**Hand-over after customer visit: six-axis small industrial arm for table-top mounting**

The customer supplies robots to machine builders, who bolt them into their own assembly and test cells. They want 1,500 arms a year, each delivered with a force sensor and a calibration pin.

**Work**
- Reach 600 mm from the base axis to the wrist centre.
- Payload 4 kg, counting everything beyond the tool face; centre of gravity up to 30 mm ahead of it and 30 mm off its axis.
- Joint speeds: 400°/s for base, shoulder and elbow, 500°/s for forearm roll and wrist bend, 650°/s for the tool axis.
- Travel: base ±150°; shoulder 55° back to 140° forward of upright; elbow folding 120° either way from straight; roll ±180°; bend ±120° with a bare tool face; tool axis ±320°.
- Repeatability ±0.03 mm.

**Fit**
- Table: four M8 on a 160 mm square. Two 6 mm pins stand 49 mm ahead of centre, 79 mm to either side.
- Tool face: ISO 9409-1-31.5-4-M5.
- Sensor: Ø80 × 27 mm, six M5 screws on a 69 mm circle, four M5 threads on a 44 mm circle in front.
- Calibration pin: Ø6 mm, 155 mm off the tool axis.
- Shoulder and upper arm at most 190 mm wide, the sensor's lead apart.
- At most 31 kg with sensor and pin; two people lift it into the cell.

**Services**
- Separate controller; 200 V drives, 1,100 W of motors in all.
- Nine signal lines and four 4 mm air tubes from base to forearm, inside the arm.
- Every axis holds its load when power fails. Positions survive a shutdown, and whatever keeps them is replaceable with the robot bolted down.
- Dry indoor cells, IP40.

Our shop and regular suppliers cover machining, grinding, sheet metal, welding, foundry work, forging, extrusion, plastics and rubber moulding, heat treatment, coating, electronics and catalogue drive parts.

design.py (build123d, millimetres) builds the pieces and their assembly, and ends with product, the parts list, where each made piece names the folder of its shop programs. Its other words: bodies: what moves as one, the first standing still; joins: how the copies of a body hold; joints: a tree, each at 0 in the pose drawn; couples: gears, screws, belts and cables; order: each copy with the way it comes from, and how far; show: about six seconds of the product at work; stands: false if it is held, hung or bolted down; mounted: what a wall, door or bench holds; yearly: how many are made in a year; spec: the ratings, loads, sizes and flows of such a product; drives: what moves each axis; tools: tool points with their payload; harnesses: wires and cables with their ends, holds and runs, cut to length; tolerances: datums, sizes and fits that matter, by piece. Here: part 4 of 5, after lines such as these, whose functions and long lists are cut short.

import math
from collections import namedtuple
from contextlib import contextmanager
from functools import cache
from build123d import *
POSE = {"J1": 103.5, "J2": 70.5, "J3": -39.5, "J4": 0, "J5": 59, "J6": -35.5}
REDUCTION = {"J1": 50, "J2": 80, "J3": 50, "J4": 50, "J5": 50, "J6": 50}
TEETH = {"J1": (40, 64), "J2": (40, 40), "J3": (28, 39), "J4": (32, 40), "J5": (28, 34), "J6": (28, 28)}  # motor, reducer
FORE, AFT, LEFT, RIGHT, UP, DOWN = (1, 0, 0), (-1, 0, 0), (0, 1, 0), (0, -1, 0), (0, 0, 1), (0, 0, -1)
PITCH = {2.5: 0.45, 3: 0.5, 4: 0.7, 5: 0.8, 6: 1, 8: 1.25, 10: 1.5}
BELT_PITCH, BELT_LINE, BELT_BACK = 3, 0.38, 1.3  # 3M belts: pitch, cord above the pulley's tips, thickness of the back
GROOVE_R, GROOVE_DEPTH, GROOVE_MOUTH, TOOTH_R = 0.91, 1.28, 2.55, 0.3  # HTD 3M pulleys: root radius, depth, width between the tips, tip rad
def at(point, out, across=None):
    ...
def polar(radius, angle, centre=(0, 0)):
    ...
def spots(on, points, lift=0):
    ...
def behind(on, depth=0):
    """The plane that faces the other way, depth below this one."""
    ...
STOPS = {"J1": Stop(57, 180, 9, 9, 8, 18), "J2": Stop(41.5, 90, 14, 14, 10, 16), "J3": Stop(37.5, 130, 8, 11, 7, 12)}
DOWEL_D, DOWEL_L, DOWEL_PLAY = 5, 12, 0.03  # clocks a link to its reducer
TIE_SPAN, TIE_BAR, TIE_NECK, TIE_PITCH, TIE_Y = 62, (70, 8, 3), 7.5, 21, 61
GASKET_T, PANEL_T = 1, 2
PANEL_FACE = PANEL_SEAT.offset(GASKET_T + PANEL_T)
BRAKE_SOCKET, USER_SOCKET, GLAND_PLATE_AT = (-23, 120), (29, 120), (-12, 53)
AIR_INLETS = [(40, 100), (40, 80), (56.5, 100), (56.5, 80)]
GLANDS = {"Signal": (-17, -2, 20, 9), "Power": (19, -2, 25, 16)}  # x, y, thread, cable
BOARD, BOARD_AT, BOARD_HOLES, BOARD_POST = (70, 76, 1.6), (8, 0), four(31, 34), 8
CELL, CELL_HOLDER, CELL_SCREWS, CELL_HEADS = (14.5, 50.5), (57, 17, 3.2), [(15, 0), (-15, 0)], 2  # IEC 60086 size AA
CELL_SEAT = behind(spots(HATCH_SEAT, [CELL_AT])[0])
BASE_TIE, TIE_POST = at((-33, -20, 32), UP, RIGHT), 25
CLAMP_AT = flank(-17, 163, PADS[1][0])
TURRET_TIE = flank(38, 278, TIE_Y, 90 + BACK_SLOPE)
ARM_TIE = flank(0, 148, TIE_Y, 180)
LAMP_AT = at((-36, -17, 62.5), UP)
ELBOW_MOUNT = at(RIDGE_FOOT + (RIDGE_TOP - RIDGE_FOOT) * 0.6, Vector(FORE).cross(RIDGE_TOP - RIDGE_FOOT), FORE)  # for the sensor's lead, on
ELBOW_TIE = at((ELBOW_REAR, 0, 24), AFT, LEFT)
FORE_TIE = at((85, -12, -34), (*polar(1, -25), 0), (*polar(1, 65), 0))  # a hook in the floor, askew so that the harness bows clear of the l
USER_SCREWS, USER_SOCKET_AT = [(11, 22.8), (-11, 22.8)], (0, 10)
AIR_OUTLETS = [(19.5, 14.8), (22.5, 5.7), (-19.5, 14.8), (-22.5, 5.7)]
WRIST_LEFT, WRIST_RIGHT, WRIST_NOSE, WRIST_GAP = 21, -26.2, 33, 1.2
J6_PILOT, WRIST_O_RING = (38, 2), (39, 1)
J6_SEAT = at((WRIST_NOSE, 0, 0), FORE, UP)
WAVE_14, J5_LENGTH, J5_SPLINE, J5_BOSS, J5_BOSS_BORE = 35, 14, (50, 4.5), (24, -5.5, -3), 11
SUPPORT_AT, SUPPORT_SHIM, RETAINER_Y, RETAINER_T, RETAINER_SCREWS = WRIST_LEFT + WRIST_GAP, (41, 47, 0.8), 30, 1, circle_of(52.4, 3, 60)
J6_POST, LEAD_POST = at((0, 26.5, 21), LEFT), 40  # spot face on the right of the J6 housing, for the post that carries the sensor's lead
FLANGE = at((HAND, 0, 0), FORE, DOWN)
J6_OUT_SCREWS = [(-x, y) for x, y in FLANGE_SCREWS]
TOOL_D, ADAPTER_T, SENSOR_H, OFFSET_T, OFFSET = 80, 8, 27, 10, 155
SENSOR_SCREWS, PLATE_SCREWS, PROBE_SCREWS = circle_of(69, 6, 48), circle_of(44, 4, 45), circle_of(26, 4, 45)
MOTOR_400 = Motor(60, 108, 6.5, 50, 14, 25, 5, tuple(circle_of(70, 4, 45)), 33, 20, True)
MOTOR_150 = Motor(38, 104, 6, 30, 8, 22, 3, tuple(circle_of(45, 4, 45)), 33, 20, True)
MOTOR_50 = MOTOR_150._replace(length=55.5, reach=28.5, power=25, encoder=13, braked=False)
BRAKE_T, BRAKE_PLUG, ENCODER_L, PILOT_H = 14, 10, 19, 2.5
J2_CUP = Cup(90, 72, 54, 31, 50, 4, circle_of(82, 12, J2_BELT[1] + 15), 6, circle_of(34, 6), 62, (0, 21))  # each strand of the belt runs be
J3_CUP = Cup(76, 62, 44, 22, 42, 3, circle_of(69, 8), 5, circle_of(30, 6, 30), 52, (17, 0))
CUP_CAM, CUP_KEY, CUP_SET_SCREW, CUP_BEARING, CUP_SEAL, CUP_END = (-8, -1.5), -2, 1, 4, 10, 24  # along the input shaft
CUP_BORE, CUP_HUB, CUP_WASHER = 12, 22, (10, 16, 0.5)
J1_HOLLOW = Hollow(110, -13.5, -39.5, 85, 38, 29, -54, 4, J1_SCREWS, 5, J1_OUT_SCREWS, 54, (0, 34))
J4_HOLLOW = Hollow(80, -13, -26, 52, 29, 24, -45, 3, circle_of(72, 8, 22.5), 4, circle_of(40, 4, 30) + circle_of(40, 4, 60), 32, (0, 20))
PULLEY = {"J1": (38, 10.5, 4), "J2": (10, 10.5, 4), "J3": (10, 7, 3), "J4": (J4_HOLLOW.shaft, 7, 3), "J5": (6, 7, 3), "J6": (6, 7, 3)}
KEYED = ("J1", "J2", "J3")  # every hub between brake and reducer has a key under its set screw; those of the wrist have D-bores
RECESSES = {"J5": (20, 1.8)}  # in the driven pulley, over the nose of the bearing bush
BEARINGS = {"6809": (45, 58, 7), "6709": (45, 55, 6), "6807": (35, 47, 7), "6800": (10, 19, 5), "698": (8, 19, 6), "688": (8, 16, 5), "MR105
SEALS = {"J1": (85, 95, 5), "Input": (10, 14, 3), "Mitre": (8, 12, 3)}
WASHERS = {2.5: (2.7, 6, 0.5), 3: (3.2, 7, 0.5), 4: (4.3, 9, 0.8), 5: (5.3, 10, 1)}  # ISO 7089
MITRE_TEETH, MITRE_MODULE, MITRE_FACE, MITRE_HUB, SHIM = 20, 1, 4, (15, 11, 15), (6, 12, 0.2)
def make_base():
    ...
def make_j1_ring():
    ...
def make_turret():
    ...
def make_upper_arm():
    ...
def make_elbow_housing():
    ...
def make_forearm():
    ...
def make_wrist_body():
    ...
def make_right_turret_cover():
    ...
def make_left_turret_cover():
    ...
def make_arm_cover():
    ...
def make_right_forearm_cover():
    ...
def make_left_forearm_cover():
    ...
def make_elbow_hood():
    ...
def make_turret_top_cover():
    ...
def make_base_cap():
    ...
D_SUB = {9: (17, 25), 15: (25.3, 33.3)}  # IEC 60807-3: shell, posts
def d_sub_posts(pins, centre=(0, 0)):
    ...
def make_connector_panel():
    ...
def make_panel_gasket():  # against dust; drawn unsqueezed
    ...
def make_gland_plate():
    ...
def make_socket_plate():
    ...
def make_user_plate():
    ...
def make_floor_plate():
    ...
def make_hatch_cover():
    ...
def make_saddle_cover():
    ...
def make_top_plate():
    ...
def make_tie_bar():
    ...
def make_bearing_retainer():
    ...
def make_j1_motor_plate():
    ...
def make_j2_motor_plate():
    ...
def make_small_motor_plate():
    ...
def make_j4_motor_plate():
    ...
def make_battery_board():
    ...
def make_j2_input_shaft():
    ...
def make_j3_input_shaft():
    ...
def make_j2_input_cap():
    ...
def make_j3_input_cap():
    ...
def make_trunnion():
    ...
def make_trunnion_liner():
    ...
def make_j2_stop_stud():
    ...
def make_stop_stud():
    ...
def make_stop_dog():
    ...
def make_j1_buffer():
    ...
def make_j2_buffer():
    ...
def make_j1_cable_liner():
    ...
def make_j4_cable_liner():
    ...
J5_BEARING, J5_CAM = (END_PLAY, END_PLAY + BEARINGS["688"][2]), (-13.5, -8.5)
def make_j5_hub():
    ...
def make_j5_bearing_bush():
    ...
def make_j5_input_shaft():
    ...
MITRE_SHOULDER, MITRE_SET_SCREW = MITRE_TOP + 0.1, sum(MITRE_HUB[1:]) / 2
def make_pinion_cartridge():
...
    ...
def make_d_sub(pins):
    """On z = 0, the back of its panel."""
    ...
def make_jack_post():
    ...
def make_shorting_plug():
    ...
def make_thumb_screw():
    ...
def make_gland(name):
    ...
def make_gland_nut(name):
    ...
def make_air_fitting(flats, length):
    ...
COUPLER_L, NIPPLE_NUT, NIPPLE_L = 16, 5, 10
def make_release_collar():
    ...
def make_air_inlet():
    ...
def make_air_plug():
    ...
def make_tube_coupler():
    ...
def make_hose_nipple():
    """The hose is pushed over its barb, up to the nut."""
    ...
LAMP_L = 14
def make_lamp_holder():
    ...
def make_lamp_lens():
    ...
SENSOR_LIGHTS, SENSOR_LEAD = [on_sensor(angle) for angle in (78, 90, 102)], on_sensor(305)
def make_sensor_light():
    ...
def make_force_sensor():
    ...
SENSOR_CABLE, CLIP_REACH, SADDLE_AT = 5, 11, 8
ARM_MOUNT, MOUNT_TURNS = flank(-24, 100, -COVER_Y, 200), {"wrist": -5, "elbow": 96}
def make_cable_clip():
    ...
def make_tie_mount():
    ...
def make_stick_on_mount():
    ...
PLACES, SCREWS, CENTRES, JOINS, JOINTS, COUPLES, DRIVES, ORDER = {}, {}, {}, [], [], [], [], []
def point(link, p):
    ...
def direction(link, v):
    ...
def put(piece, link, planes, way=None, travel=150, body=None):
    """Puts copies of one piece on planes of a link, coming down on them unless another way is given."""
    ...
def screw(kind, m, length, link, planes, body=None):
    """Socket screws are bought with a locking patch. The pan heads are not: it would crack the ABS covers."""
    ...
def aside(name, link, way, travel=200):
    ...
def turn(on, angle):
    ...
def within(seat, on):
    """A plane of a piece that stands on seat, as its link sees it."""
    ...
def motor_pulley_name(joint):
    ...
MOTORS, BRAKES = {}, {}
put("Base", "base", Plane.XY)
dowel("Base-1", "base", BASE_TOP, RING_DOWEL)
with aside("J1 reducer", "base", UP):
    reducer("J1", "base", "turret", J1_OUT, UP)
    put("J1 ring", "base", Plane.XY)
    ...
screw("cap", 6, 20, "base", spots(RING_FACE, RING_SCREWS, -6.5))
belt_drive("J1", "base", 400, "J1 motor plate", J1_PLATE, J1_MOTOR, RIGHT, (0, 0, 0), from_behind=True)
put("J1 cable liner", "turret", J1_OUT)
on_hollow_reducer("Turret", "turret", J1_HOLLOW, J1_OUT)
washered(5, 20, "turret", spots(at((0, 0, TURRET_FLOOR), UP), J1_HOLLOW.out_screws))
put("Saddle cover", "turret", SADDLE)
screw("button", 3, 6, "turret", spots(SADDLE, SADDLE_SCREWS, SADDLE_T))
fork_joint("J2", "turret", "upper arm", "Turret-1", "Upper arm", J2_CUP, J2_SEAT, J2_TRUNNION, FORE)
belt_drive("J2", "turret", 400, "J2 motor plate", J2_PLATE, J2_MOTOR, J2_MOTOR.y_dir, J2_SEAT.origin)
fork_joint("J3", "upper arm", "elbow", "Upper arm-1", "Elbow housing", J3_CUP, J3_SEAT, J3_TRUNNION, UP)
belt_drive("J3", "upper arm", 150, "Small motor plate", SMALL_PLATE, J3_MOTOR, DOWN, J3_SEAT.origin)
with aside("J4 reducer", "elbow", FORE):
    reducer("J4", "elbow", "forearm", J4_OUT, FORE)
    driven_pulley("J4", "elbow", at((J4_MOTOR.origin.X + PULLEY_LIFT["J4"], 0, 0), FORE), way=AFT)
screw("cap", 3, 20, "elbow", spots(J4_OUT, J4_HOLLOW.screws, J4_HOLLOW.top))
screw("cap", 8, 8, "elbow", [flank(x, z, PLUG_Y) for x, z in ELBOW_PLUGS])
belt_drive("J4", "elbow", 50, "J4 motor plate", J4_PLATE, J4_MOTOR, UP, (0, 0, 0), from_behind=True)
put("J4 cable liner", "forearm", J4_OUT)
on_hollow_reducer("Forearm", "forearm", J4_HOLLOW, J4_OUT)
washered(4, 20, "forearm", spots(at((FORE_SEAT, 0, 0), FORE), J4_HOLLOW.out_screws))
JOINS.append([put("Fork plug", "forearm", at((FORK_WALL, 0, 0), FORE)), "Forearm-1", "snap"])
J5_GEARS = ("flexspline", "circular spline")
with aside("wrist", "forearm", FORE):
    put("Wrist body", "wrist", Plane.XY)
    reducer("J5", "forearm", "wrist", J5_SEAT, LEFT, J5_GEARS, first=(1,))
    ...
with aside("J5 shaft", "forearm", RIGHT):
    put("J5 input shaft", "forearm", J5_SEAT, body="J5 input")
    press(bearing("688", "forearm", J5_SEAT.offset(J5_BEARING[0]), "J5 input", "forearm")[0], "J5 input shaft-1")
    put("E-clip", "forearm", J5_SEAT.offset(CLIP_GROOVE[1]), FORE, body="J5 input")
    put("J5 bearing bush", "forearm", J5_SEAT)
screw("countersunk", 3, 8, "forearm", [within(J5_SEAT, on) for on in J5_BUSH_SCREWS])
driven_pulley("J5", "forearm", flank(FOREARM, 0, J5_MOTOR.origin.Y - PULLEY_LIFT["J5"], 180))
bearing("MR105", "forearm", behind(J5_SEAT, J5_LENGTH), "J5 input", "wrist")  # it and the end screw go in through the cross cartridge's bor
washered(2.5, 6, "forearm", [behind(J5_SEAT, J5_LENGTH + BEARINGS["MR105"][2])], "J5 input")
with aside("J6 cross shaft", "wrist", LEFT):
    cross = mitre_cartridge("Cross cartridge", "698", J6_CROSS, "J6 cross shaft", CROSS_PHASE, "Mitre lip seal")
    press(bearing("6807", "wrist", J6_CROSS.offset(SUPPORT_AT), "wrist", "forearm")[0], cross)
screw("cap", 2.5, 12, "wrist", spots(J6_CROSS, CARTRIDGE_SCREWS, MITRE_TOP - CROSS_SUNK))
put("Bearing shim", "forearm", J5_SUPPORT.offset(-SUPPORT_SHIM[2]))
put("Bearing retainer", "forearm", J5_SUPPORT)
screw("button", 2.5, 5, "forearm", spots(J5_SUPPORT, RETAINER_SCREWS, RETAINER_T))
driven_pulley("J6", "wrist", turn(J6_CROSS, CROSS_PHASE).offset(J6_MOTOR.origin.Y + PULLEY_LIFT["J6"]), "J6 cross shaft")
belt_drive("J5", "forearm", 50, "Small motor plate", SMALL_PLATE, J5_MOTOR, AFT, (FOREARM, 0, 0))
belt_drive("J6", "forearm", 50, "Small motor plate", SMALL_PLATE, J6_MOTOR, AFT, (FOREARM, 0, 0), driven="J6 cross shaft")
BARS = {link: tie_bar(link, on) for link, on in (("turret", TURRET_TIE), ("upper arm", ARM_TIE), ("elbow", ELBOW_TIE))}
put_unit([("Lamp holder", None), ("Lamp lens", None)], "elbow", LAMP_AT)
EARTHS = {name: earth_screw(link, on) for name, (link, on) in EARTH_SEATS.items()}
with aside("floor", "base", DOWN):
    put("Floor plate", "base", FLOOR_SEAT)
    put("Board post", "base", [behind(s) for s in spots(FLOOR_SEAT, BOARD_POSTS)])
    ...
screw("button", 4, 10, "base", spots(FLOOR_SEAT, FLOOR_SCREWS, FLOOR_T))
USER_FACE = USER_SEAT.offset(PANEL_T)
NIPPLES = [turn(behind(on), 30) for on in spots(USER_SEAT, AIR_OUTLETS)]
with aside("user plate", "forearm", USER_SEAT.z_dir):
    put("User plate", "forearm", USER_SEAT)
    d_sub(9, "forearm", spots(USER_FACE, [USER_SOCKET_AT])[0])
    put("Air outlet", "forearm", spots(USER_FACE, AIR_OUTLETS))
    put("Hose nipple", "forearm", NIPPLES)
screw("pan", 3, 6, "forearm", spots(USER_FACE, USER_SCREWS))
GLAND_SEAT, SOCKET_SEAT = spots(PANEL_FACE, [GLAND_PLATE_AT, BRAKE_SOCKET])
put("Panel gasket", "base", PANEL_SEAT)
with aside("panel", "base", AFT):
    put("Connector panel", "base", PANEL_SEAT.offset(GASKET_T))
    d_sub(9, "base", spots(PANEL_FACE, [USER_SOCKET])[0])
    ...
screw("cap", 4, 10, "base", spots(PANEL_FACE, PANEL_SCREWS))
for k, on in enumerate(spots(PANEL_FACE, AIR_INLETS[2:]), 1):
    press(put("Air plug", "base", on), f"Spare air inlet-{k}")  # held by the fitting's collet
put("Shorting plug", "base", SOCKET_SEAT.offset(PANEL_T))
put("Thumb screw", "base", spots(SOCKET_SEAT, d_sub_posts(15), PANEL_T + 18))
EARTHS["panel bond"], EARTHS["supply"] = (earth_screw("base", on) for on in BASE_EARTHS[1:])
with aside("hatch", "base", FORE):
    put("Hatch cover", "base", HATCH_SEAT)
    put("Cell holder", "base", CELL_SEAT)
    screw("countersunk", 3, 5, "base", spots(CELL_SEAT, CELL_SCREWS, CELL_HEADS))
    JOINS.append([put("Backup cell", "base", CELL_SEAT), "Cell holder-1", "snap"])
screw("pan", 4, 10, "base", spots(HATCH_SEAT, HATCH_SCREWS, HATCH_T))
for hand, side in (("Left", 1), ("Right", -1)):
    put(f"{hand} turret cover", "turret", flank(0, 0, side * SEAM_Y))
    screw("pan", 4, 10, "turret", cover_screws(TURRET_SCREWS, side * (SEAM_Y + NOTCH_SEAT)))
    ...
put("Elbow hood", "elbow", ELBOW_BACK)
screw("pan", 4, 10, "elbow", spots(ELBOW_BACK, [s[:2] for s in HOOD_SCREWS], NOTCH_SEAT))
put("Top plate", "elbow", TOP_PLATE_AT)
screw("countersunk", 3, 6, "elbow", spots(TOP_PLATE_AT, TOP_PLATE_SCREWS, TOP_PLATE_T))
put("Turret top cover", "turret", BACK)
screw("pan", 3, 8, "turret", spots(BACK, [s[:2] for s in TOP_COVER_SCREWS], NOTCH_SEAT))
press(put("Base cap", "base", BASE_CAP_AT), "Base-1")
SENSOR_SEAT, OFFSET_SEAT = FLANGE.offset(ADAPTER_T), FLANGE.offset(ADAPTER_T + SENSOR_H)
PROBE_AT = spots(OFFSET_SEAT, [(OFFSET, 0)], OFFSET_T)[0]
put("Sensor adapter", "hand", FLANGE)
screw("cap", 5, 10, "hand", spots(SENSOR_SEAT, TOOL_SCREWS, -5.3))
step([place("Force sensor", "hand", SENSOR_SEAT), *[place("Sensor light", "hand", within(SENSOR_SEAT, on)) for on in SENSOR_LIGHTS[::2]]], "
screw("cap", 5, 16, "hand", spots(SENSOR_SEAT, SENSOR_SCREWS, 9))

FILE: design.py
with aside("probe", "hand", FORE, 60):
    put("Offset plate", "hand", OFFSET_SEAT)
    put("Probe holder", "hand", PROBE_AT)
    screw("cap", 4, 12, "hand", [behind(s) for s in spots(PROBE_AT, PROBE_SCREWS, 4.5 - OFFSET_T)])
    put("Probe pin", "hand", PROBE_AT)
    screw("set", 3, 4, "hand", within(PROBE_AT, PROBE_CLAMP.on))
screw("cap", 5, 16, "hand", spots(OFFSET_SEAT, PLATE_SCREWS, OFFSET_T))
WRIST_POST = within(J6_SEAT, J6_POST)
put("Lead post", "wrist", WRIST_POST)
TIE_MOUNTS = {**{f"adapter {k}": ("hand", within(FLANGE, on)) for k, on in enumerate(ADAPTER_TIES, 1)},
              **{link: (link, turn(on, MOUNT_TURNS[link])) for link, on in (("wrist", WRIST_POST.offset(LEAD_POST)), ("elbow", ELBOW_MOUNT))}}
for link, on in TIE_MOUNTS.values():
    put("Tie mount", link, on, travel=20)
    screw("pan", 3, 6, link, on.offset(2))
JOINS.append([put("Stick-on mount", "upper arm", ARM_MOUNT), "Arm cover-2", "glue"])
put("Cable clip", "base", CLAMP_AT)
screw("pan", 4, 10, "base", CLAMP_AT.offset(2))

# ------------------------------------------------------------------ wiring
# The controller stands in a cabinet of its own, with the mains breaker. Its stop button opens the drives' contactor and drops the brakes.
#   Motors    six servo drives, 200 V three-phase; 2.8 A (J1, J2), 1.4 A (J3), 0.7 A (J4 to J6), three times that at peak; power cable, Micro-Fit plugs behind the panel and at the motors
#   Brakes    six switched 24 V outputs, 0.3 A each; power cable, through the shorting plug, in whose place a release box can be plugged; JST GH plugs at J4 to J6
#   Lamp      24 V output, 15 mA, on while the drives are; power cable
#   Earth     a core to the base casting and one to each motor; bonds from the base to the panel, the floor plate and each link up to the forearm
#   Screens   the two floor cables' to studs on the gland plate; the encoder cables' through the battery board and its post to the floor plate
#   Encoders  24 V 0.15 A from the controller, fused on the battery board and stepped down there to 5 V 0.6 A; 3.6 V from the cell, by a resistor and a diode; an RS-485 pair to each drive; signal cable, JST GH plugs
#   User      nine lines of 30 V 1 A and four 4 mm air tubes, from the connector panel to the forearm
#   Sensor    24 V 0.1 A and an RS-485 pair from the sensor's own interface; its lead runs outside the arm to the base's clip
# The sensor's lead is tied to each link from the hand to the upper arm, and has a loop for the whole range of each joint between them.
# The arm's harness is one unit that unplugs at every end; over the joints it runs in greased sleeves.
ENCODER_CORES = (("+5V", "red"), ("GND", "black"), ("{}_A", "violet"), ("{}_B", "white"), ("VBAT", "brown"), ("SCREEN", "grey"))
ENCODER_HEADERS = {"J2": ("J1", "J2"), "J3": ("J3", "J4", "J5", "J6")}  # on the battery board, and the axes that each serves
ENCODER_PINS = {joint: (header, {net.format(joint): len(ENCODER_CORES) * k + n for n, (net, _) in enumerate(ENCODER_CORES, 1)})
                for header, joints in ENCODER_HEADERS.items() for k, joint in enumerate(joints)}
SIGNAL_PINS = dict(enumerate([f"{joint}_{line}" for joint in POSE for line in "AB"] + ["+24V_IN", "GND"] * 2, 1))
PHASE_WIRES = {MOTOR_400: ("AWG20", 2.8), MOTOR_150: ("AWG22", 1.4), MOTOR_50: ("AWG24", 0.7)}
FLEXING, BOND = "PTFE flex 600 V", "AWG18 PTFE flex 600 V green-yellow"


def end(copy, by, link, on, **more):
    return {"on": copy, "by": by, "at": point(link, on.origin), "out": direction(link, on.z_dir), "row": direction(link, on.x_dir), **more}


def hold(link, p, along, **how):
    return {"at": point(link, p), "along": direction(link, Vector(along).normalized()), **how}


def tied(link, bar, bundle, tongue=0):
    return hold(link, bar.from_local_coords((tongue * TIE_PITCH, TIE_NECK, TIE_BAR[2] + bundle / 2)), bar.y_dir, tie=BARS[link])


def mounted(link, on, copy):
    return hold(link, on.offset(4 + SENSOR_CABLE / 2).origin, on.y_dir, tie=copy)


def led(link, *points):
    return [point(link, p) for p in points]


def round_flange(*points):
    return led("hand", *[FLANGE.from_local_coords((*polar(radius, angle), z)) for radius, angle, z in points])


def motor_socket(joint, by, from_rear, brake=None):
    copy, link, case, motor = MOTORS[joint]
    return end(brake or copy, by, link, within(case, at((0, -motor.frame / 2, from_rear - motor.length), RIGHT)), keyed=f"sleeve marked {joint}")


def solder_cups(copy, pins, link, face):
    """The back of a female D-sub to IEC 60807-3: seen from the mating side with the long row on top, contact 1 is at the right."""
    back, top = behind(face, PANEL_T + 6), (pins + 1) // 2
    cups = [(2.77 * ((count - 1) / 2 - k), y) for count, y in ((top, -1.42), (top - 1, 1.42)) for k in range(count)]
    return end(copy, "solder", link, back, pins={str(k): point(link, on.origin) for k, on in enumerate(spots(back, cups), 1)})


def in_gland(name, outward):
    return spots(GLAND_SEAT, [GLANDS[name][:2]], PANEL_T + outward)[0].origin


def earth_ring(name, way):
    copy, link, on = EARTHS[name]
    return end(copy, "ring M4", link, at(on.offset(LOCK_WASHER_T).origin, way, on.z_dir))


def floor_cable(name):
    """The ends and the hold of a cable from the controller, whose jacket and screen end behind its gland."""
    ends = {"controller": {"by": "open", "at": point("base", in_gland(name, 70)), "out": direction("base", FORE)},
            "strip": hold("base", in_gland(name, -10), FORE, by="strip"), "screen": earth_ring(name, RIGHT if name == "Signal" else (0, -0.8, 0.6))}
    return ends, {"gland": hold("base", in_gland(name, 15), FORE, by=f"{name} gland-1")}


def sleeved(*via):
    return {"via": list(via), "cover": "sleeve"}


# Plug pairs: kind, the harness of the other half, link, and the plane where they meet, facing the arm's half
PAIRS = {
    "motors": ("Micro-Fit 2x12", "Power", "base", at((-123, 6, 92), RIGHT, UP)),
    "brakes": ("Micro-Fit 2x7", "Power", "base", at((-137, 6, 88), RIGHT, UP)),
    "user in": ("PicoBlade 9", "User in", "base", at((-120, -44, 118), FORE, UP)),
    "user out": ("PicoBlade 9", "User out", "forearm", at((77, 0, 26), DOWN, LEFT)),
    "lamp": ("PicoBlade 2", "Lamp", "elbow", at((-16, -18, 26), LEFT, UP)),
}


def plug(name, arms_half=False):
    by, harness, link, on = PAIRS[name]
    return {"by": by, "body": link, "at": point(link, on.origin), "out": direction(link, on.z_dir * (1 if arms_half else -1)), "row": direction(link, on.x_dir),
            "mates": f"{harness if arms_half else 'Arm'}.{name}"}


ENDS = {
    **{name: plug(name, True) for name in PAIRS},
    **{f"board {header}": {"board": "Battery board-1", "ref": header} for header in ENCODER_HEADERS},
    **{f"{name} earth": earth_ring(name, way) for name, way in (("base", UP), ("floor", AFT), ("turret", UP), ("arm", DOWN), ("elbow", (0, 0.8, -0.6)), ("forearm", DOWN))},
    **{f"{joint} power": motor_socket(joint, "Micro-Fit 2x3" if motor.braked else "Micro-Fit 2x2", motor.power) for joint, (*_, motor) in MOTORS.items()},
    **{f"{joint} encoder": motor_socket(joint, "JST GH 6", motor.encoder) for joint, (*_, motor) in MOTORS.items()},
    **{f"{joint} brake": motor_socket(joint, "JST GH 2", MOTOR_50.length + BRAKE_T - BRAKE_PLUG, brake) for joint, brake in BRAKES.items()},
    **{f"air in {k}": end(f"Tube coupler-{k}", "fitting", "base", behind(on, PANEL_T + COUPLER_L)) for k, on in enumerate(spots(PANEL_FACE, AIR_INLETS), 1)},
    **{f"air out {k}": end(f"Hose nipple-{k}", "fitting", "forearm", on.offset(NIPPLE_L)) for k, on in enumerate(NIPPLES, 1)},
}
HOLDS = {
    "box": hold("base", (-100, -46, 28), FORE),
    "base": tied("base", BASE_TIE, 16),
    "turret": tied("turret", TURRET_TIE, 15.6),
    "arm": tied("upper arm", ARM_TIE, 14.8),
    "elbow": tied("elbow", ELBOW_TIE, 13.6, 1),
    "J2 leads": tied("turret", TURRET_TIE, 5.2, 1),
    "J3 leads": tied("upper arm", ARM_TIE, 4.8, 1),
    "forearm": hold("forearm", FORE_TIE.from_local_coords((0, 6.4)), -FORE_TIE.x_dir, tie="Forearm-1"),
}
RUNS = [
    ["motors", 105, *led("base", (-124, -24, 80), (-122, -32, 50)), "box", 85, *led("base", (-66, -36, 32)), "base"],
    ["brakes", 105, *led("base", (-136, -22, 78), (-132, -34, 50)), "box"],
    ["user in", 150, *led("base", (-84, -40, 112), (-52, -36, 76)), "base"],
    ["board J2", 100, *led("base", (-28, 17, 46), (-46, -2, 45)), "base"],
    ["board J3", 120, *led("base", (-22, 20, 54), (-48, 0, 52)), "base"],
    ["base earth", 135, *led("base", (62, -20, 64), (40, -32, 36), (8, -36, 26), (0, -46, 12)), "floor earth"],
    ["floor earth", 110, *led("base", (-20, -44, 14), (-46, -34, 24)), "base"],
    *[[f"air in {k}", 168, *led("base", (-95, -y, z), (-62, -42, 58)), "base"] for k, (y, z) in enumerate([(42, 90), (44, 74), (52, 90), (52, 72)], 1)],
    ["base", 120, *led("base", (-12, -34, 52), (-36, -52, 58), (-72, -52, 56)), "J1 power"],
    ["base", 145, *led("base", (-2, -38, 44), (-28, -58, 45), (-66, -54, 43)), "J1 encoder"],
    sleeved("base", 345, *led("base", (4, -8, 85), (0, 0, 140), (0, 0, 190)), *led("turret", (-2, 22, 216), (0, 52, 221), (16, 71, 252)), "turret"),
    ["turret", 135, *led("turret", (76, 68, 314), (68, 72, 338), (46, 70, 324)), "J2 leads", 100, *led("turret", (6, 62, 284), (-14, 42, 290), (-25, 28, 297)), "J2 power"],
    ["J2 leads", 178, *led("turret", (8, 66, 272), (-8, 60, 250), (-28, 48, 252), (-43, 43, 274), (-30, 33, 292)), "J2 encoder"],
    ["turret", 56, *led("turret", (68, 64, 300)), "turret earth"],
    sleeved("turret", 270, *led("turret", (78, 72, 306)), *led("upper arm", (0, 48, 0), (10, 20, 28), (28, 28, 78), (27, 58, 104), (10, 71, 130)), "arm"),
    ["arm", 130, *led("upper arm", (2, 66, 190), (-16, 70, 208), (-33, 70, 188)), "J3 leads", 140, *led("upper arm", (-22, 64, 114), (-24, 42, 80), (-12, 20, 60)), "J3 power"],
    ["J3 leads", 148, *led("upper arm", (-24, 64, 112), (-24, 50, 76), (-10, 36, 56)), "J3 encoder"],
    ["arm", 56, *led("upper arm", (12, 72, 172), (24, 68, 166)), "arm earth"],
    sleeved("arm", 234, *led("upper arm", (0, 74, 220)), *led("elbow", (-6, 48, 0), (-20, 27, -4), (-44, 22, -7), (-60, 21, 3)), "elbow"),
    ["elbow", 85, *led("elbow", (-56, 20, 34), (-30, 12, 32)), "lamp"],
    ["elbow", 105, *led("elbow", (-55, 22, 33), (-42, 14, 20), (-38, 11, -6)), "J4 power"],
    ["elbow", 125, *led("elbow", (-52, 26, 40), (-32, 18, 28), (-40, 10, 0), (-50, 1, -14)), "J4 encoder"],

    ["elbow", 122, *led("elbow", (-55, 22, 33), (-36, 14, 18), (-16, 11, -10)), "J4 brake"],
    ["elbow", 100, *led("elbow", (-70, 16, 26), (-74, 4, 4), (-60, -6, -20)), "elbow earth"],
    # Over J4 the bends lie next to the two ties, where the bundle turns least, and the middle runs straight along the axis.
    sleeved("elbow", 392, *led("elbow", (-61, 17, 38), (-54, 0, 49), (-59, -18, 39), (-64, -19, 18), (-52, -8, 2), (-26, 0, 0), (13, 0, 0), (72, 0, 0)),
            *led("forearm", (96, 0, 0), (112, 20, 8), (114, 36, -6), (106, 32, -21), (94, 10, -28)), "forearm"),
    ["forearm", 98, *led("forearm", (92, -26, -16), (98, -14, 12), (99, 8, 19)), "J5 power"],
    ["forearm", 125, *led("forearm", (92, -26, -16), (102, -14, 14), (104, 24, 20)), "J5 encoder"],
    ["forearm", 75, *led("forearm", (94, -24, -16), (108, -18, 14)), "J5 brake"],
    ["forearm", 45, *led("forearm", (96, -24, -24)), "J6 power"],
    ["forearm", 55, *led("forearm", (96, -32, -24)), "J6 encoder"],
    ["forearm", 75, *led("forearm", (94, -24, -30), (106, -8, -30), (110, 10, -24)), "J6 brake"],
    ["forearm", 80, *led("forearm", (88, -24, -16), (86, -18, 8), (79, -6, 12)), "user out"],
    ["forearm", 78, *led("forearm", (84, -36, -24), (93, -42, -12), (100, -31, -4)), "forearm earth"],
    ["forearm", 138, *led("forearm", (86, -32, -12), (86, -24, 11), (80, -4, 23), (69, 13, 35)), "air out 1"],
    ["forearm", 138, *led("forearm", (90, -32, -12), (91, -22, 11), (86, 0, 19), (71, 14, 27)), "air out 2"],
    ["forearm", 110, *led("forearm", (80, -32, -14), (73, -31, 10), (68.5, -22, 36)), "air out 3"],
    ["forearm", 99, *led("forearm", (83, -34, -14), (78, -33, 8), (70, -26, 28)), "air out 4"],
]
# Cores of the power cable: net, where it ends, colour, amps
CORES = [("PE", "earth.1", "green-yellow", 0), ("RELEASE_0V", "release.8", "blue", 1.8)]  # the second is the brakes' common return, for a release box
LAMP_LINES = [("LAMP", "orange"), ("LAMP_0V", "blue")]
BONDED = ("base", "floor", "turret", "arm", "elbow", "forearm")
WIRES = [[f"USER{k}", f"user in.{k}", f"user out.{k}", f"AWG26 {FLEXING} grey", 1] for k in range(1, 10)]
WIRES += [["PE", f"{a} earth.1", f"{b} earth.1", BOND] for a, b in zip(BONDED, BONDED[1:])]
BRAKE_LINKS, CABLES = [], [{"kind": "soft PU robot hose 4x2.5", "d": 4, "from": f"air in {k}", "to": f"air out {k}"} for k in range(1, 5)]
for k, (net, colour) in enumerate(LAMP_LINES, 1):
    CORES.append((net, f"brakes.{12 + k}", colour, 0.02))
    WIRES.append([net, f"brakes.{12 + k}", f"lamp.{k}", f"AWG26 {FLEXING} {colour}", 0.02])
for k, joint in enumerate(POSE):
    (gauge, amps), (header, pins) = PHASE_WIRES[MOTORS[joint][3]], ENCODER_PINS[joint]
    for pin, (line, colour, load) in enumerate((("U", "red", amps), ("V", "white", amps), ("W", "black", amps), ("PE", "green-yellow", 0)), 1):
        CORES.append((f"{joint}_{line}", f"motors.{4 * k + pin}", colour, load))
        WIRES.append([f"{joint}_{line}", f"motors.{4 * k + pin}", f"{joint} power.{pin}", f"{gauge} {FLEXING} {colour}", load])
    CORES += [(f"{joint}_RELEASE", f"release.{k + 1}", "yellow", 0.3), (f"{joint}_0V", f"brakes.{2 * k + 2}", "blue", 0.3)]
    BRAKE_LINKS.append([f"{joint}_BRAKE", f"release.{k + 9}", f"brakes.{2 * k + 1}", f"AWG26 {FLEXING} yellow", 0.3])
    WIRES += [[f"{joint}_{line}", f"brakes.{2 * k + n}", f"{joint} brake.{n}" if joint in BRAKES else f"{joint} power.{4 + n}", f"AWG26 {FLEXING} {colour}", 0.3]
              for n, line, colour in ((1, "BRAKE", "yellow"), (2, "0V", "blue"))]
    cores = [[net, str(pin), str(n), colour, 0.1] for n, ((net, pin), (_, colour)) in enumerate(zip(pins.items(), ENCODER_CORES), 1)]
    cable = {"kind": "5x0.08 screened PTFE robot cable 600 V, data pair twisted", "d": 3, "from": f"board {header}", "to": f"{joint} encoder", "cores": cores}
    if MOTORS[joint][1] == "forearm":  # what twists with J4 is fine wire: a thin screened pair, and the supplies as single wires
        supplies = [core for core in cores if core[0] in ("+5V", "GND", "VBAT")]
        cable |= {"kind": "2x0.08 spiral-screened twisted pair, PTFE robot cable 600 V", "d": 2, "cores": [core for core in cores if core not in supplies]}
        WIRES += [[net, f"board {header}.{a}", f"{joint} encoder.{b}", f"AWG26 {FLEXING} {colour}", load] for net, a, b, colour, load in supplies]
    CABLES.append(cable)


def user_pigtail(name, socket, link, face):
    return {"name": PAIRS[name][1], "after": socket, "ends": {"socket": solder_cups(socket, 9, link, face), name: plug(name)}, "runs": [["socket", 28, name]],
            "wires": [[f"USER{k}", f"socket.{k}", f"{name}.{k}", f"AWG26 {FLEXING} grey", 1] for k in range(1, 10)]}


(POWER_ENDS, POWER_HOLDS), (SIGNAL_ENDS, SIGNAL_HOLDS) = floor_cable("Power"), floor_cable("Signal")
ON_THE_PANEL, THREADED = EARTHS["panel"][0], {"fitted_in_place": True}  # the floor cables pass their glands on the bench, and then take their housings
HARNESSES = [
    {"name": "Arm", "after": "Lamp lens-1", "ends": ENDS, "holds": HOLDS, "runs": RUNS, "wires": WIRES, "cables": CABLES},
    {"name": "Lamp", "after": "Lamp lens-1", "ends": {"holder": end("Lamp holder-1", "lead", "elbow", behind(LAMP_AT, LAMP_L), pitch=4), "lamp": plug("lamp")},
     "runs": [["holder", 36, "lamp"]], "wires": [[net, f"holder.{k}", f"lamp.{k}", f"AWG26 {FLEXING} {colour}", 0.02] for k, (net, colour) in enumerate(LAMP_LINES, 1)]},
    user_pigtail("user out", "D-sub 9 socket-1", "forearm", spots(USER_FACE, [USER_SOCKET_AT])[0]),
    user_pigtail("user in", "D-sub 9 socket-2", "base", spots(PANEL_FACE, [USER_SOCKET])[0]),
    {"name": "Power", "after": ON_THE_PANEL, "holds": POWER_HOLDS,
     "ends": POWER_ENDS | {"motors": plug("motors") | THREADED, "brakes": plug("brakes") | THREADED, "earth": earth_ring("supply", UP),
                           "release": solder_cups("D-sub 15 socket-1", 15, "base", SOCKET_SEAT.offset(PANEL_T))},
     "runs": [["controller", 55, "gland", 25, "strip", 100, *led("base", (-123, 12, 56), (-123, 38, 74)), "motors"],
              ["strip", 85, *led("base", (-130, 10, 60), (-136, 32, 76)), "brakes"],
              ["strip", 135, *led("base", (-130, 14, 54), (-130, 46, 80), (-126, 34, 114)), "release"],
              ["strip", 40, *led("base", (-132, -16, 42)), "screen"],
              ["strip", 320, *led("base", (-124, 14, 34), (-90, 46, 24), (0, 56, 24), (50, 30, 50), (62, 18, 64)), "earth"]],
     "wires": [*[[net, f"strip.{k}", to, f"0.5 mm2 {colour}", amps] for k, (net, to, colour, amps) in enumerate(CORES, 1)], *BRAKE_LINKS,
               ["SCREEN", "strip.S", "screen.1", "0.5 mm2 grey"]],
     "cables": [{"kind": f"{len(CORES)}x0.5 screened cable", "d": GLANDS["Power"][3], "from": "controller", "to": "strip",
                 "cores": [*[[net, str(k), str(k), colour, amps] for k, (net, _, colour, amps) in enumerate(CORES, 1)], ["SCREEN", "S", "S", "grey", 0]]}]},
    {"name": "Signal", "after": ON_THE_PANEL, "holds": SIGNAL_HOLDS,
     "ends": SIGNAL_ENDS | {"board": {"board": "Battery board-1", "ref": "J1", "after": "@panel"} | THREADED},
     "runs": [["controller", 55, "gland", 25, "strip", 48, *led("base", (-134, 18, 36)), "screen"],
              {"via": ["strip", 230, *led("base", (-90, 46, 50), (-20, 48, 60), (18, 28, 56)), "board"], "cover": "twisted"}],
     "wires": [*[[net, f"strip.{pin}", f"board.{pin}", "0.14 mm2 white", 0.3] for pin, net in SIGNAL_PINS.items()], ["SCREEN", "strip.S", "screen.1", "0.5 mm2 grey"]],
     "cables": [{"kind": "8x2x0.14 screened twisted-pair cable", "d": GLANDS["Signal"][3], "from": "controller", "to": "strip",
                 "cores": [*[[net, str(pin), str(pin), "white", 0.3] for pin, net in SIGNAL_PINS.items()], ["SCREEN", "S", "S", "grey 0.5 mm2", 0]]}]},
    {"name": "Panel bond", "after": ON_THE_PANEL, "ends": {"panel": earth_ring("panel", UP), "base": earth_ring("panel bond", UP)},
     "runs": [["panel", 320, *led("base", (-134, -52, 46), (-100, -56, 18), (0, -60, 20), (44, -22, 44), (60, -4, 64)), "base"]], "wires": [["PE", "panel.1", "base.1", BOND]]},
    {"name": "Cell", "after": "Backup cell-1",
     "ends": {"holder": end("Cell holder-1", "lead", "base", within(CELL_SEAT, at((CELL[1] / 2 + 1.6, CELL_HOLDER[1] / 2, 9), LEFT, UP))),
              "board": {"board": "Battery board-1", "ref": "BT1"}},
     "runs": [["holder", 150, *led("base", (50, 22, 78), (36, -4, 60)), "board"]],
     "wires": [["CELL", "holder.1", "board.1", "AWG26 red", 0.01], ["GND", "holder.2", "board.2", "AWG26 black", 0.01]]},
    {"name": "Sensor",
     "ends": {"sensor": end("Force sensor-1", "lead", "hand", within(SENSOR_SEAT, SENSOR_LEAD)),
              "interface": {"by": "open", "at": point("base", (-182, 66, 66)), "out": direction("base", Vector(-0.48, -0.64, 0.6))}},
     "holds": {**{name: mounted(link, spots(on, [(0, SADDLE_AT)])[0], f"Tie mount-{k}") for k, (name, (link, on)) in enumerate(TIE_MOUNTS.items(), 1)},
               "forearm": hold("forearm", USER_FACE.from_local_coords((*polar(6, 100, AIR_OUTLETS[2]), 15)), (-0.45, -0.89, -0.05), tie="Air outlet-3"),
               "arm": mounted("upper arm", ARM_MOUNT, "Stick-on mount-1"),
               "clip": hold("base", CLAMP_AT.from_local_coords((-CLIP_REACH, 0, SENSOR_CABLE / 2 + 1.5)), DOWN, by="Cable clip-1")},
     "runs": [["sensor", 178, *round_flange((66, 325, 15), (66, 5, 14), (56, 40, 8)), "adapter 1", 99, *round_flange((48, 120, 6), (48, 160, 6)), "adapter 2"],
              ["adapter 2", 370, *round_flange((75, 250, 4), (130, 275, -10), (150, 290, -50), (110, 300, -75), (68, 305, -55)), "wrist"],
              ["wrist", 530, *led("forearm", (250, -30, -76), (201, 45, -100), (215, 85, -125), (205, 108, -82), (149, 92, 0), (116, 45, 55)), "forearm"],
              ["forearm", 400, *led("elbow", (80, -75, 50), (85, -140, 36), (60, -175, 28), (38, -135, 38), (35, -80, 52), (20, -44, 58)), "elbow"],
              ["elbow", 330, *led("elbow", (-45, -50, 48), (-65, -95, 25)), *led("upper arm", (-25, -130, 215), (-10, -105, 160)), "arm"],
              ["arm", 600, *led("turret", (100, -110, 300), (50, -135, 160), (-10, -140, 130), (-60, -105, 200), (-86, -50, 240)), "clip"],
              ["clip", 345, *led("base", (-66, -90, 120), (-151, -82, 100), (-197, -52, 96), (-207, 7, 88)), "interface"]],
     "cables": [{"kind": "4x0.14 screened robot cable", "d": SENSOR_CABLE, "from": "sensor", "to": "interface",
                 "cores": [[net, str(k), str(k), colour, 0.1] for k, (net, colour) in enumerate((("+24V", "brown"), ("0V", "blue"), ("FORCE_A", "white"), ("FORCE_B", "black")), 1)]}]},
]


def copies(piece, shape):
    return [where * shape for where in PLACES[piece]]


if __name__ == "__main__":
    assembly = Compound(children=[
        *copies("Base", make_base()),  # Base
        *copies("J1 ring", make_j1_ring()),  # J1 ring
        *copies("J1 buffer", make_j1_buffer()),  # J1 buffer
        *copies("Stop dog", make_stop_dog()),  # Stop dog
        *copies("J1 motor plate", make_j1_motor_plate()),  # J1 motor plate
        *copies("J1 cable liner", make_j1_cable_liner()),  # J1 cable liner
        *copies("Turret", make_turret()),  # Turret
        *copies("Saddle cover", make_saddle_cover()),  # Saddle cover
        *copies("Upper arm", make_upper_arm()),  # Upper arm
        *copies("Trunnion", make_trunnion()),  # Trunnion
        *copies("Trunnion liner", make_trunnion_liner()),  # Trunnion liner
        *copies("J2 buffer", make_j2_buffer()),  # J2 buffer
        *copies("J2 stop stud", make_j2_stop_stud()),  # J2 stop stud
        *copies("Stop stud", make_stop_stud()),  # Stop stud
        *copies("J2 input shaft", make_j2_input_shaft()),  # J2 input shaft
        *copies("J2 input cap", make_j2_input_cap()),  # J2 input cap
        *copies("J2 motor plate", make_j2_motor_plate()),  # J2 motor plate
        *copies("Elbow housing", make_elbow_housing()),  # Elbow housing
        *copies("J3 input shaft", make_j3_input_shaft()),  # J3 input shaft
        *copies("J3 input cap", make_j3_input_cap()),  # J3 input cap
        *copies("Small motor plate", make_small_motor_plate()),  # Small motor plate
        *copies("J4 motor plate", make_j4_motor_plate()),  # J4 motor plate
        *copies("J4 cable liner", make_j4_cable_liner()),  # J4 cable liner
        *copies("Forearm", make_forearm()),  # Forearm
        *copies("Wrist body", make_wrist_body()),  # Wrist body
        *copies("Pinion cartridge", make_pinion_cartridge()),  # Pinion cartridge
        *copies("Cross cartridge", make_cross_cartridge()),  # Cross cartridge
        *copies("Mitre shaft", make_mitre_shaft()),  # Mitre shaft
        *copies("Tool flange", make_tool_flange()),  # Tool flange
        *copies("J5 hub", make_j5_hub()),  # J5 hub
        *copies("Bearing retainer", make_bearing_retainer()),  # Bearing retainer
        *copies("J5 bearing bush", make_j5_bearing_bush()),  # J5 bearing bush
        *copies("J5 input shaft", make_j5_input_shaft()),  # J5 input shaft
        *copies("Tie bar", make_tie_bar()),  # Tie bar
        *copies("Floor plate", make_floor_plate()),  # Floor plate
        *copies("Battery board", make_battery_board()),  # Battery board
        *copies("User plate", make_user_plate()),  # User plate
        *copies("Panel gasket", make_panel_gasket()),  # Panel gasket
        *copies("Connector panel", make_connector_panel()),  # Connector panel
        *copies("Socket plate", make_socket_plate()),  # Socket plate
        *copies("Gland plate", make_gland_plate()),  # Gland plate
        *copies("Hatch cover", make_hatch_cover()),  # Hatch cover
        *copies("Left turret cover", make_left_turret_cover()),  # Left turret cover
        *copies("Arm cover", make_arm_cover()),  # Arm cover
        *copies("Left forearm cover", make_left_forearm_cover()),  # Left forearm cover
        *copies("Right turret cover", make_right_turret_cover()),  # Right turret cover
        *copies("Right forearm cover", make_right_forearm_cover()),  # Right forearm cover
        *copies("Elbow hood", make_elbow_hood()),  # Elbow hood
        *copies("Top plate", make_top_plate()),  # Top plate
        *copies("Turret top cover", make_turret_top_cover()),  # Turret top cover
        *copies("Base cap", make_base_cap()),  # Base cap
        *copies("Sensor adapter", make_sensor_adapter()),  # Sensor adapter
        *copies("Offset plate", make_offset_plate()),  # Offset plate
        *copies("Probe holder", make_probe_holder()),  # Probe holder
        *copies("J1 reducer housing", make_hollow_housing(J1_HOLLOW)),  # J1 reducer housing
        *copies("J1 reducer output", make_hollow_output(J1_HOLLOW)),  # J1 reducer output
        *copies("J1 wave generator", make_hollow_input(J1_HOLLOW)),  # J1 wave generator
        *copies("J1 lip seal", make_lip_seal(*SEALS["J1"])),  # J1 lip seal
        *copies("Input lip seal", make_lip_seal(*SEALS["Input"])),  # Input lip seal
        *copies("Mitre lip seal", make_lip_seal(*SEALS["Mitre"])),  # Mitre lip seal
        *copies("Dowel", make_pin(DOWEL_D, DOWEL_L)),  # Dowel
        *copies("Flange dowel", make_pin(3, 8)),  # Flange dowel
        *copies("400 W motor", make_motor(MOTOR_400)),  # 400 W motor
        *copies("400 W rotor", make_rotor(MOTOR_400)),  # 400 W rotor
        *copies("40-tooth motor pulley", make_motor_pulley("J1", MOTOR_400)),  # 40-tooth motor pulley
        *copies("J1 belt", make_belt("J1")),  # J1 belt
        *copies("J1 pulley", make_driven_pulley("J1")),  # J1 pulley
        *copies("6809 inner ring", make_ring("6809", "inner")),  # 6809 inner ring
        *copies("6809 outer ring", make_ring("6809", "outer")),  # 6809 outer ring
        *copies("J2 reducer housing", make_cup_housing(J2_CUP)),  # J2 reducer housing
        *copies("J2 reducer output", make_cup_output(J2_CUP)),  # J2 reducer output
        *copies("J2 wave generator", make_cup_generator(J2_CUP)),  # J2 wave generator
        *copies("6800 inner ring", make_ring("6800", "inner")),  # 6800 inner ring
        *copies("6800 outer ring", make_ring("6800", "outer")),  # 6800 outer ring
        *copies("Stop sleeve", make_stop_sleeve(STOPS["J3"])),  # Stop sleeve
        *copies("J2 O-ring", make_o_ring(J2_CUP.o_ring)),  # J2 O-ring
        *copies("J2 belt", make_belt("J2")),  # J2 belt
        *copies("J2 pulley", make_driven_pulley("J2")),  # J2 pulley
        *copies("J3 reducer housing", make_cup_housing(J3_CUP)),  # J3 reducer housing
        *copies("J3 reducer output", make_cup_output(J3_CUP)),  # J3 reducer output
        *copies("J3 wave generator", make_cup_generator(J3_CUP)),  # J3 wave generator
        *copies("J3 O-ring", make_o_ring(J3_CUP.o_ring)),  # J3 O-ring
        *copies("150 W motor", make_motor(MOTOR_150)),  # 150 W motor
        *copies("150 W rotor", make_rotor(MOTOR_150)),  # 150 W rotor
        *copies("28-tooth keyed motor pulley", make_motor_pulley("J3", MOTOR_150)),  # 28-tooth keyed motor pulley
        *copies("3 mm key", make_key(3)),  # 3 mm key
        *copies("4 mm key", make_key(4)),  # 4 mm key
        *copies("5 mm key", make_key(5)),  # 5 mm key
        *copies("Thrust washer", make_tube(*CUP_WASHER)),  # Thrust washer
        *copies("28-tooth motor pulley", make_motor_pulley("J5", MOTOR_50)),  # 28-tooth motor pulley
        *copies("32-tooth motor pulley", make_motor_pulley("J4", MOTOR_50)),  # 32-tooth motor pulley
        *copies("J3 belt", make_belt("J3")),  # J3 belt
        *copies("J3 pulley", make_driven_pulley("J3")),  # J3 pulley
        *copies("J4 reducer housing", make_hollow_housing(J4_HOLLOW)),  # J4 reducer housing
        *copies("J4 reducer output", make_hollow_output(J4_HOLLOW)),  # J4 reducer output
        *copies("J4 wave generator", make_hollow_input(J4_HOLLOW)),  # J4 wave generator
        *copies("50 W motor", make_motor(MOTOR_50)),  # 50 W motor
        *copies("50 W rotor", make_rotor(MOTOR_50)),  # 50 W rotor
        *copies("Brake case", make_brake_case()),  # Brake case
        *copies("Brake disc", make_brake_disc()),  # Brake disc
        *copies("J4 belt", make_belt("J4")),  # J4 belt
        *copies("J4 pulley", make_driven_pulley("J4")),  # J4 pulley
        *copies("Fork plug", make_fork_plug()),  # Fork plug
        *copies("Wrist O-ring", make_o_ring(*WRIST_O_RING)),  # Wrist O-ring
        *copies("J5 flexspline", make_j5_flexspline()),  # J5 flexspline
        *copies("J5 circular spline", make_j5_circular_spline()),  # J5 circular spline
        *copies("J5 wave generator", make_wrist_generator(WAVE_14, J5_CAM, (8, -J5_LENGTH))),  # J5 wave generator
        *copies("688 inner ring", make_ring("688", "inner")),  # 688 inner ring
        *copies("688 outer ring", make_ring("688", "outer")),  # 688 outer ring
        *copies("E-clip", make_e_clip()),  # E-clip
        *copies("Mitre gear", make_mitre_gear()),  # Mitre gear
        *copies("Shim", make_tube(*SHIM)),  # Shim
        *copies("698 inner ring", make_ring("698", "inner")),  # 698 inner ring
        *copies("698 outer ring", make_ring("698", "outer")),  # 698 outer ring
        *copies("J6 reducer housing", make_j6_housing()),  # J6 reducer housing
        *copies("J6 reducer output", make_j6_output()),  # J6 reducer output
        *copies("J6 wave generator", make_wrist_generator(WAVE_14, J6_CAM, (10, MITRE_SHOULDER - WRIST_NOSE))),  # J6 wave generator
        *copies("Grease plug", make_grease_plug()),  # Grease plug
        *copies("MR105 inner ring", make_ring("MR105", "inner")),  # MR105 inner ring
        *copies("MR105 outer ring", make_ring("MR105", "outer")),  # MR105 outer ring
        *copies("6807 inner ring", make_ring("6807", "inner")),  # 6807 inner ring
        *copies("6807 outer ring", make_ring("6807", "outer")),  # 6807 outer ring
        *copies("6709 inner ring", make_ring("6709", "inner")),  # 6709 inner ring
        *copies("6709 outer ring", make_ring("6709", "outer")),  # 6709 outer ring
        *copies("Bearing shim", make_tube(*SUPPORT_SHIM)),  # Bearing shim
        *copies("J5 belt", make_belt("J5")),  # J5 belt
        *copies("J5 pulley", make_driven_pulley("J5")),  # J5 pulley
        *copies("J6 belt", make_belt("J6")),  # J6 belt
        *copies("J6 pulley", make_driven_pulley("J6")),  # J6 pulley
        *copies("Lamp holder", make_lamp_holder()),  # Lamp holder
        *copies("Lamp lens", make_lamp_lens()),  # Lamp lens
        *copies("Board post", make_post(BOARD_POST)),  # Board post
        *copies("Tie post", make_post(TIE_POST)),  # Tie post
        *copies("Lead post", make_post(LEAD_POST)),  # Lead post
        *copies("Cell holder", make_cell_holder()),  # Cell holder
        *copies("Backup cell", make_backup_cell()),  # Backup cell
        *copies("Earth lock washer", make_earth_lock_washer()),  # Earth lock washer
        *copies("Earth stud", make_earth_stud()),  # Earth stud
        *copies("D-sub 9 socket", make_d_sub(9)),  # D-sub 9 socket
        *copies("Jack post", make_jack_post()),  # Jack post
        *copies("Air outlet", make_air_fitting(8, 24)),  # Air outlet
        *copies("Hose nipple", make_hose_nipple()),  # Hose nipple
        *copies("Air inlet", make_air_inlet()),  # Air inlet
        *copies("Release collar", make_release_collar()),  # Release collar
        *copies("Spare air inlet", make_air_fitting(12, 22)),  # Spare air inlet
        *copies("Tube coupler", make_tube_coupler()),  # Tube coupler
        *copies("M4 nut", make_m4_nut()),  # M4 nut
        *copies("D-sub 15 socket", make_d_sub(15)),  # D-sub 15 socket
        *copies("Signal gland", make_gland("Signal")),  # Signal gland
        *copies("Signal gland nut", make_gland_nut("Signal")),  # Signal gland nut
        *copies("Power gland", make_gland("Power")),  # Power gland
        *copies("Power gland nut", make_gland_nut("Power")),  # Power gland nut
        *copies("Air plug", make_air_plug()),  # Air plug

        *copies("Shorting plug", make_shorting_plug()),  # Shorting plug
        *copies("Thumb screw", make_thumb_screw()),  # Thumb screw
        *copies("Tool pin", make_pin(5, 12)),  # Tool pin
        *copies("Force sensor", make_force_sensor()),  # Force sensor
        *copies("Sensor light", make_sensor_light()),  # Sensor light
        *copies("Probe pin", make_pin(PROBE_D, PROBE_L)),  # Probe pin
        *copies("Tie mount", make_tie_mount()),  # Tie mount
        *copies("Stick-on mount", make_stick_on_mount()),  # Stick-on mount
        *copies("Cable clip", make_cable_clip()),  # Cable clip
        *copies("M2.5 washer", make_tube(*WASHERS[2.5])),  # M2.5 washer
        *copies("M3 washer", make_tube(*WASHERS[3])),  # M3 washer
        *copies("M4 washer", make_tube(*WASHERS[4])),  # M4 washer
        *copies("M5 washer", make_tube(*WASHERS[5])),  # M5 washer
        *copies("M3x5 countersunk screw, thread lock", make_screw("ISO10642", 3, 5)),  # M3x5 countersunk screw, thread lock
        *copies("M3x6 countersunk screw, thread lock", make_screw("ISO10642", 3, 6)),  # M3x6 countersunk screw, thread lock
        *copies("M3x8 countersunk screw, thread lock", make_screw("ISO10642", 3, 8)),  # M3x8 countersunk screw, thread lock
        *copies("M2.5x4 set screw, thread lock", make_screw("ISO4026", 2.5, 4)),  # M2.5x4 set screw, thread lock
        *copies("M3x3 set screw, thread lock", make_screw("ISO4026", 3, 3)),  # M3x3 set screw, thread lock
        *copies("M3x4 set screw, thread lock", make_screw("ISO4026", 3, 4)),  # M3x4 set screw, thread lock
        *copies("M4x5 set screw, thread lock", make_screw("ISO4026", 4, 5)),  # M4x5 set screw, thread lock
        *copies("M2.5x5 cap screw, thread lock", make_screw("ISO4762", 2.5, 5)),  # M2.5x5 cap screw, thread lock
        *copies("M2.5x6 cap screw, thread lock", make_screw("ISO4762", 2.5, 6)),  # M2.5x6 cap screw, thread lock
        *copies("M2.5x8 cap screw, thread lock", make_screw("ISO4762", 2.5, 8)),  # M2.5x8 cap screw, thread lock
        *copies("M2.5x12 cap screw, thread lock", make_screw("ISO4762", 2.5, 12)),  # M2.5x12 cap screw, thread lock
        *copies("M2.5x25 cap screw, thread lock", make_screw("ISO4762", 2.5, 25)),  # M2.5x25 cap screw, thread lock
        *copies("M3x6 cap screw, thread lock", make_screw("ISO4762", 3, 6)),  # M3x6 cap screw, thread lock
        *copies("M3x8 cap screw, thread lock", make_screw("ISO4762", 3, 8)),  # M3x8 cap screw, thread lock
        *copies("M3x10 cap screw, thread lock", make_screw("ISO4762", 3, 10)),  # M3x10 cap screw, thread lock
        *copies("M3x16 cap screw, thread lock", make_screw("ISO4762", 3, 16)),  # M3x16 cap screw, thread lock
        *copies("M3x20 cap screw, thread lock", make_screw("ISO4762", 3, 20)),  # M3x20 cap screw, thread lock
        *copies("M3x25 cap screw, thread lock", make_screw("ISO4762", 3, 25)),  # M3x25 cap screw, thread lock
        *copies("M4x8 cap screw, thread lock", make_screw("ISO4762", 4, 8)),  # M4x8 cap screw, thread lock
        *copies("M4x10 cap screw, thread lock", make_screw("ISO4762", 4, 10)),  # M4x10 cap screw, thread lock
        *copies("M4x12 cap screw, thread lock", make_screw("ISO4762", 4, 12)),  # M4x12 cap screw, thread lock
        *copies("M4x16 cap screw, thread lock", make_screw("ISO4762", 4, 16)),  # M4x16 cap screw, thread lock
        *copies("M4x20 cap screw, thread lock", make_screw("ISO4762", 4, 20)),  # M4x20 cap screw, thread lock
        *copies("M4x35 cap screw, thread lock", make_screw("ISO4762", 4, 35)),  # M4x35 cap screw, thread lock
        *copies("M5x10 cap screw, thread lock", make_screw("ISO4762", 5, 10)),  # M5x10 cap screw, thread lock
        *copies("M5x12 cap screw, thread lock", make_screw("ISO4762", 5, 12)),  # M5x12 cap screw, thread lock
        *copies("M5x16 cap screw, thread lock", make_screw("ISO4762", 5, 16)),  # M5x16 cap screw, thread lock
        *copies("M5x20 cap screw, thread lock", make_screw("ISO4762", 5, 20)),  # M5x20 cap screw, thread lock
        *copies("M6x16 cap screw, thread lock", make_screw("ISO4762", 6, 16)),  # M6x16 cap screw, thread lock
        *copies("M6x20 cap screw, thread lock", make_screw("ISO4762", 6, 20)),  # M6x20 cap screw, thread lock
        *copies("M8x8 cap screw, thread lock", make_screw("ISO4762", 8, 8)),  # M8x8 cap screw, thread lock
        *copies("M3x6 pan screw", make_screw("ISO7045", 3, 6)),  # M3x6 pan screw
        *copies("M3x8 pan screw", make_screw("ISO7045", 3, 8)),  # M3x8 pan screw
        *copies("M4x6 pan screw", make_screw("ISO7045", 4, 6)),  # M4x6 pan screw
        *copies("M4x10 pan screw", make_screw("ISO7045", 4, 10)),  # M4x10 pan screw
        *copies("M2.5x5 button screw, thread lock", make_screw("ISO7380", 2.5, 5)),  # M2.5x5 button screw, thread lock
        *copies("M3x6 button screw, thread lock", make_screw("ISO7380", 3, 6)),  # M3x6 button screw, thread lock
        *copies("M3x10 button screw, thread lock", make_screw("ISO7380", 3, 10)),  # M3x10 button screw, thread lock
        *copies("M4x10 button screw, thread lock", make_screw("ISO7380", 4, 10)),  # M4x10 button screw, thread lock
    ])

CREAM_PAINT, CREAM_PLASTIC = "#e9e9de paint", "#e4e4cf plastic"
MADE = {
    ("aluminium A356", CREAM_PAINT): ["Base", "Turret", "Upper arm", "Elbow housing", "Forearm", "Wrist body"],
    ("ABS", CREAM_PLASTIC): ["Left turret cover", "Right turret cover", "Turret top cover", "Arm cover", "Elbow hood", "Left forearm cover", "Right forearm cover"],
    ("TPE", "#e6dfc3 plastic"): ["Base cap"],
    ("aluminium 5052-H32", CREAM_PAINT): ["Top plate", "Saddle cover", "Hatch cover"],
    ("stainless steel 304", "stainless steel"): ["Connector panel", "Gland plate", "Socket plate", "User plate"],
    ("mild steel S235", "zinc steel"): ["Floor plate", "Tie bar", "J1 motor plate", "J2 motor plate", "J4 motor plate", "Small motor plate"],
    ("rubber NBR", "black rubber"): ["Panel gasket"],
    ("aluminium 6061-T6", "aluminium"): ["J2 input cap", "J3 input cap", "Sensor adapter", "Offset plate", "Probe holder"],
    ("steel C45", "nickel steel"): ["J1 ring"],
    ("steel C45", "steel"): ["J5 hub", "J5 bearing bush", "Trunnion", "Pinion cartridge", "Cross cartridge"],
    ("alloy steel 42CrMo4", "steel"): ["J2 input shaft", "J3 input shaft", "J5 input shaft", "Mitre shaft", "Stop dog", "J2 stop stud", "Stop stud"],
    ("stainless spring steel 301", "stainless steel"): ["Bearing retainer"],
    ("stainless steel 303", "stainless steel"): ["Tool flange"],
    ("acetal (POM)", "white plastic"): ["J1 cable liner", "J4 cable liner", "Trunnion liner"],
    ("rubber PU", "black rubber"): ["J1 buffer", "J2 buffer"],  # cast urethane, 70 Shore D
    ("FR4", "green plastic"): ["Battery board"],
}
CENTRE, CUP_HUB_THREAD = [(0, 0)], set_screw_thread(3, CUP_SET_SCREW, CUP_BORE, CUP_HUB)
J6_POST_THREAD = [{"male": False, "d": 3, "pitch": PITCH[3], "from": list(J6_POST.origin), "to": list(J6_POST.offset(-5).origin)}]


def bought(name, material, finish, grams, tapped=None):
    return {"bought": name, "material": material, "finish": finish, "grams": grams, **({"threads": tapped} if tapped else {})}


def strain_wave(joint, model, grams, tapped, names=("reducer housing", "reducer output"), sold="with crossed roller bearing"):
    name = f"strain wave reducer {model}, {REDUCTION[joint]}:1, {sold} ({joint})"
    return {f"{joint} {part}": bought(name, "steel", "steel", g, t) for part, g, t in zip((*names, "wave generator"), grams, (*tapped, None))}


def belt_name(joint):
    small, large = (teeth * BELT_PITCH for teeth in TEETH[joint])
    length = 2 * CENTRES[joint] + (small + large) / 2 + ((large - small) / (2 * math.pi)) ** 2 / CENTRES[joint]
    return f"toothed belt 3M, 3 mm pitch, {round(length / BELT_PITCH) * BELT_PITCH} long, {belt_width(joint)} wide"


PIECES = {name: {"folder": name.lower().replace(" ", "_"), "material": material, "finish": finish} for (material, finish), names in MADE.items() for name in names}
PIECES |= {piece: {"bought": f"{standard} M{m}x{length}", "finish": "zinc steel"} for piece, (standard, m, length) in SCREWS.items()}
for watts, brake, grams in ((400, 1.27, (1350, 300)), (150, 0.48, (700, 110)), (50, None, (280, 60))):
    model = f"AC servo motor 200 V {watts} W, 6000 rpm, with " + f"24 V brake {brake} N m, keyway and " * bool(brake) + "17-bit absolute encoder"
    PIECES |= {f"{watts} W motor": bought(model, "aluminium", "black paint", grams[0]), f"{watts} W rotor": bought(model, "steel", "steel", grams[1])}
for size, grams in (("6809", 40), ("6709", 25), ("6807", 29), ("6800", 5), ("698", 7), ("688", 4), ("MR105", 1.3)):
    model = f"sealed ball bearing {size}-2RS C3, " + " x ".join(map(str, BEARINGS[size]))
    PIECES |= {f"{size} {ring} ring": bought(model, "steel", "steel", grams * share) for ring, share in (("inner", 0.4), ("outer", 0.6))}
for (joint, (bore, width, m)), grams, motor_grams in zip(PULLEY.items(), (46, 27, 17, 7, 16, 9), (30, 30, 11, 14, 11, 11)):
    (small, large), motor = TEETH[joint], MOTORS[joint][3]
    for piece, kind, teeth, d, keyed, recess, g in ((f"{joint} pulley", "plain", large, bore, joint in KEYED, RECESSES.get(joint), grams),
                                                    (motor_pulley_name(joint), "flanged", small, motor.shaft, motor.braked, None, motor_grams)):
        PIECES[piece] = bought(f"{kind} pulley HTD 3M, hobbed, {teeth} teeth, bore {d} with {'keyway' if keyed else 'flat'}" + ", recessed" * bool(recess), "aluminium", "aluminium", g,
                               set_screw_thread(m, set_screw_place(width, recess), d, 2 * (tip_radius(teeth) - GROOVE_DEPTH)))
for name, (_, _, thread, _) in GLANDS.items():
    PIECES[f"{name} gland"] = bought(f"cable gland M{thread} x 1.5", "PA6", "black plastic", thread, threads(CENTRE, thread, 0, -9, True, 1.5))
    PIECES[f"{name} gland nut"] = bought(f"gland lock nut M{thread} x 1.5", "PA6", "black plastic", 3, threads(CENTRE, thread, 0, 5, pitch=1.5))
PIECES |= {
    **strain_wave("J1", "size 25, hollow shaft", (1050, 750, 300), (None, threads(J1_HOLLOW.out_screws, 5, 0, -12))),
    **strain_wave("J2", "size 20", (540, 340, 100), (None, threads(J2_CUP.out_screws, 6, -J2_CUP.depth, 11 - J2_CUP.depth), CUP_HUB_THREAD)),
    **strain_wave("J3", "size 17", (400, 150, 70), (None, threads(J3_CUP.out_screws, 5, -J3_CUP.depth, 11 - J3_CUP.depth), CUP_HUB_THREAD)),
    **strain_wave("J4", "size 17, large hollow shaft", (380, 210, 130), (None, threads(J4_HOLLOW.out_screws, 4, 0, -12))),
    **strain_wave("J5", "size 14, flat", (12, 28, 22), (None, None), J5_GEARS, "component set 50 x 11"),
    **strain_wave("J6", "size 14, flat", (210, 115, 25), (J6_POST_THREAD, threads(J6_OUT_SCREWS, 3, J6_OUT, J6_OUT - 7))),
    **{f"{joint} belt": bought(belt_name(joint), "rubber", "black rubber", belt_width(joint)) for joint in TEETH},
    **{f"{joint} O-ring": {"bought": f"ORING {bore}x{cord}"} for joint, bore, cord in (("J2", J2_CUP.o_ring, 1.5), ("J3", J3_CUP.o_ring, 1.5), ("Wrist", *WRIST_O_RING))},
    **{f"D-sub {pins} socket": bought(f"D-sub {pins} panel socket, solder cups", "steel", "zinc steel", pins, threads(d_sub_posts(pins), 3, 0, -4)) for pins in D_SUB},
    **{f"{name} lip seal": bought("lip seal {} x {} x {}, NBR".format(*SEALS[name]), "rubber NBR", "black rubber", grams) for name, grams in (("J1", 12), ("Input", 0.5), ("Mitre", 0.4))},
    **{f"M{m} washer": {"bought": f"ISO7089 M{m}", "finish": "zinc steel"} for m in WASHERS},
    "Stop sleeve": bought("urethane rubber buffer sleeve {} x {} x {}, 90 Shore A".format(*STOPS["J3"][2:]), "rubber", "black rubber", 0.5),
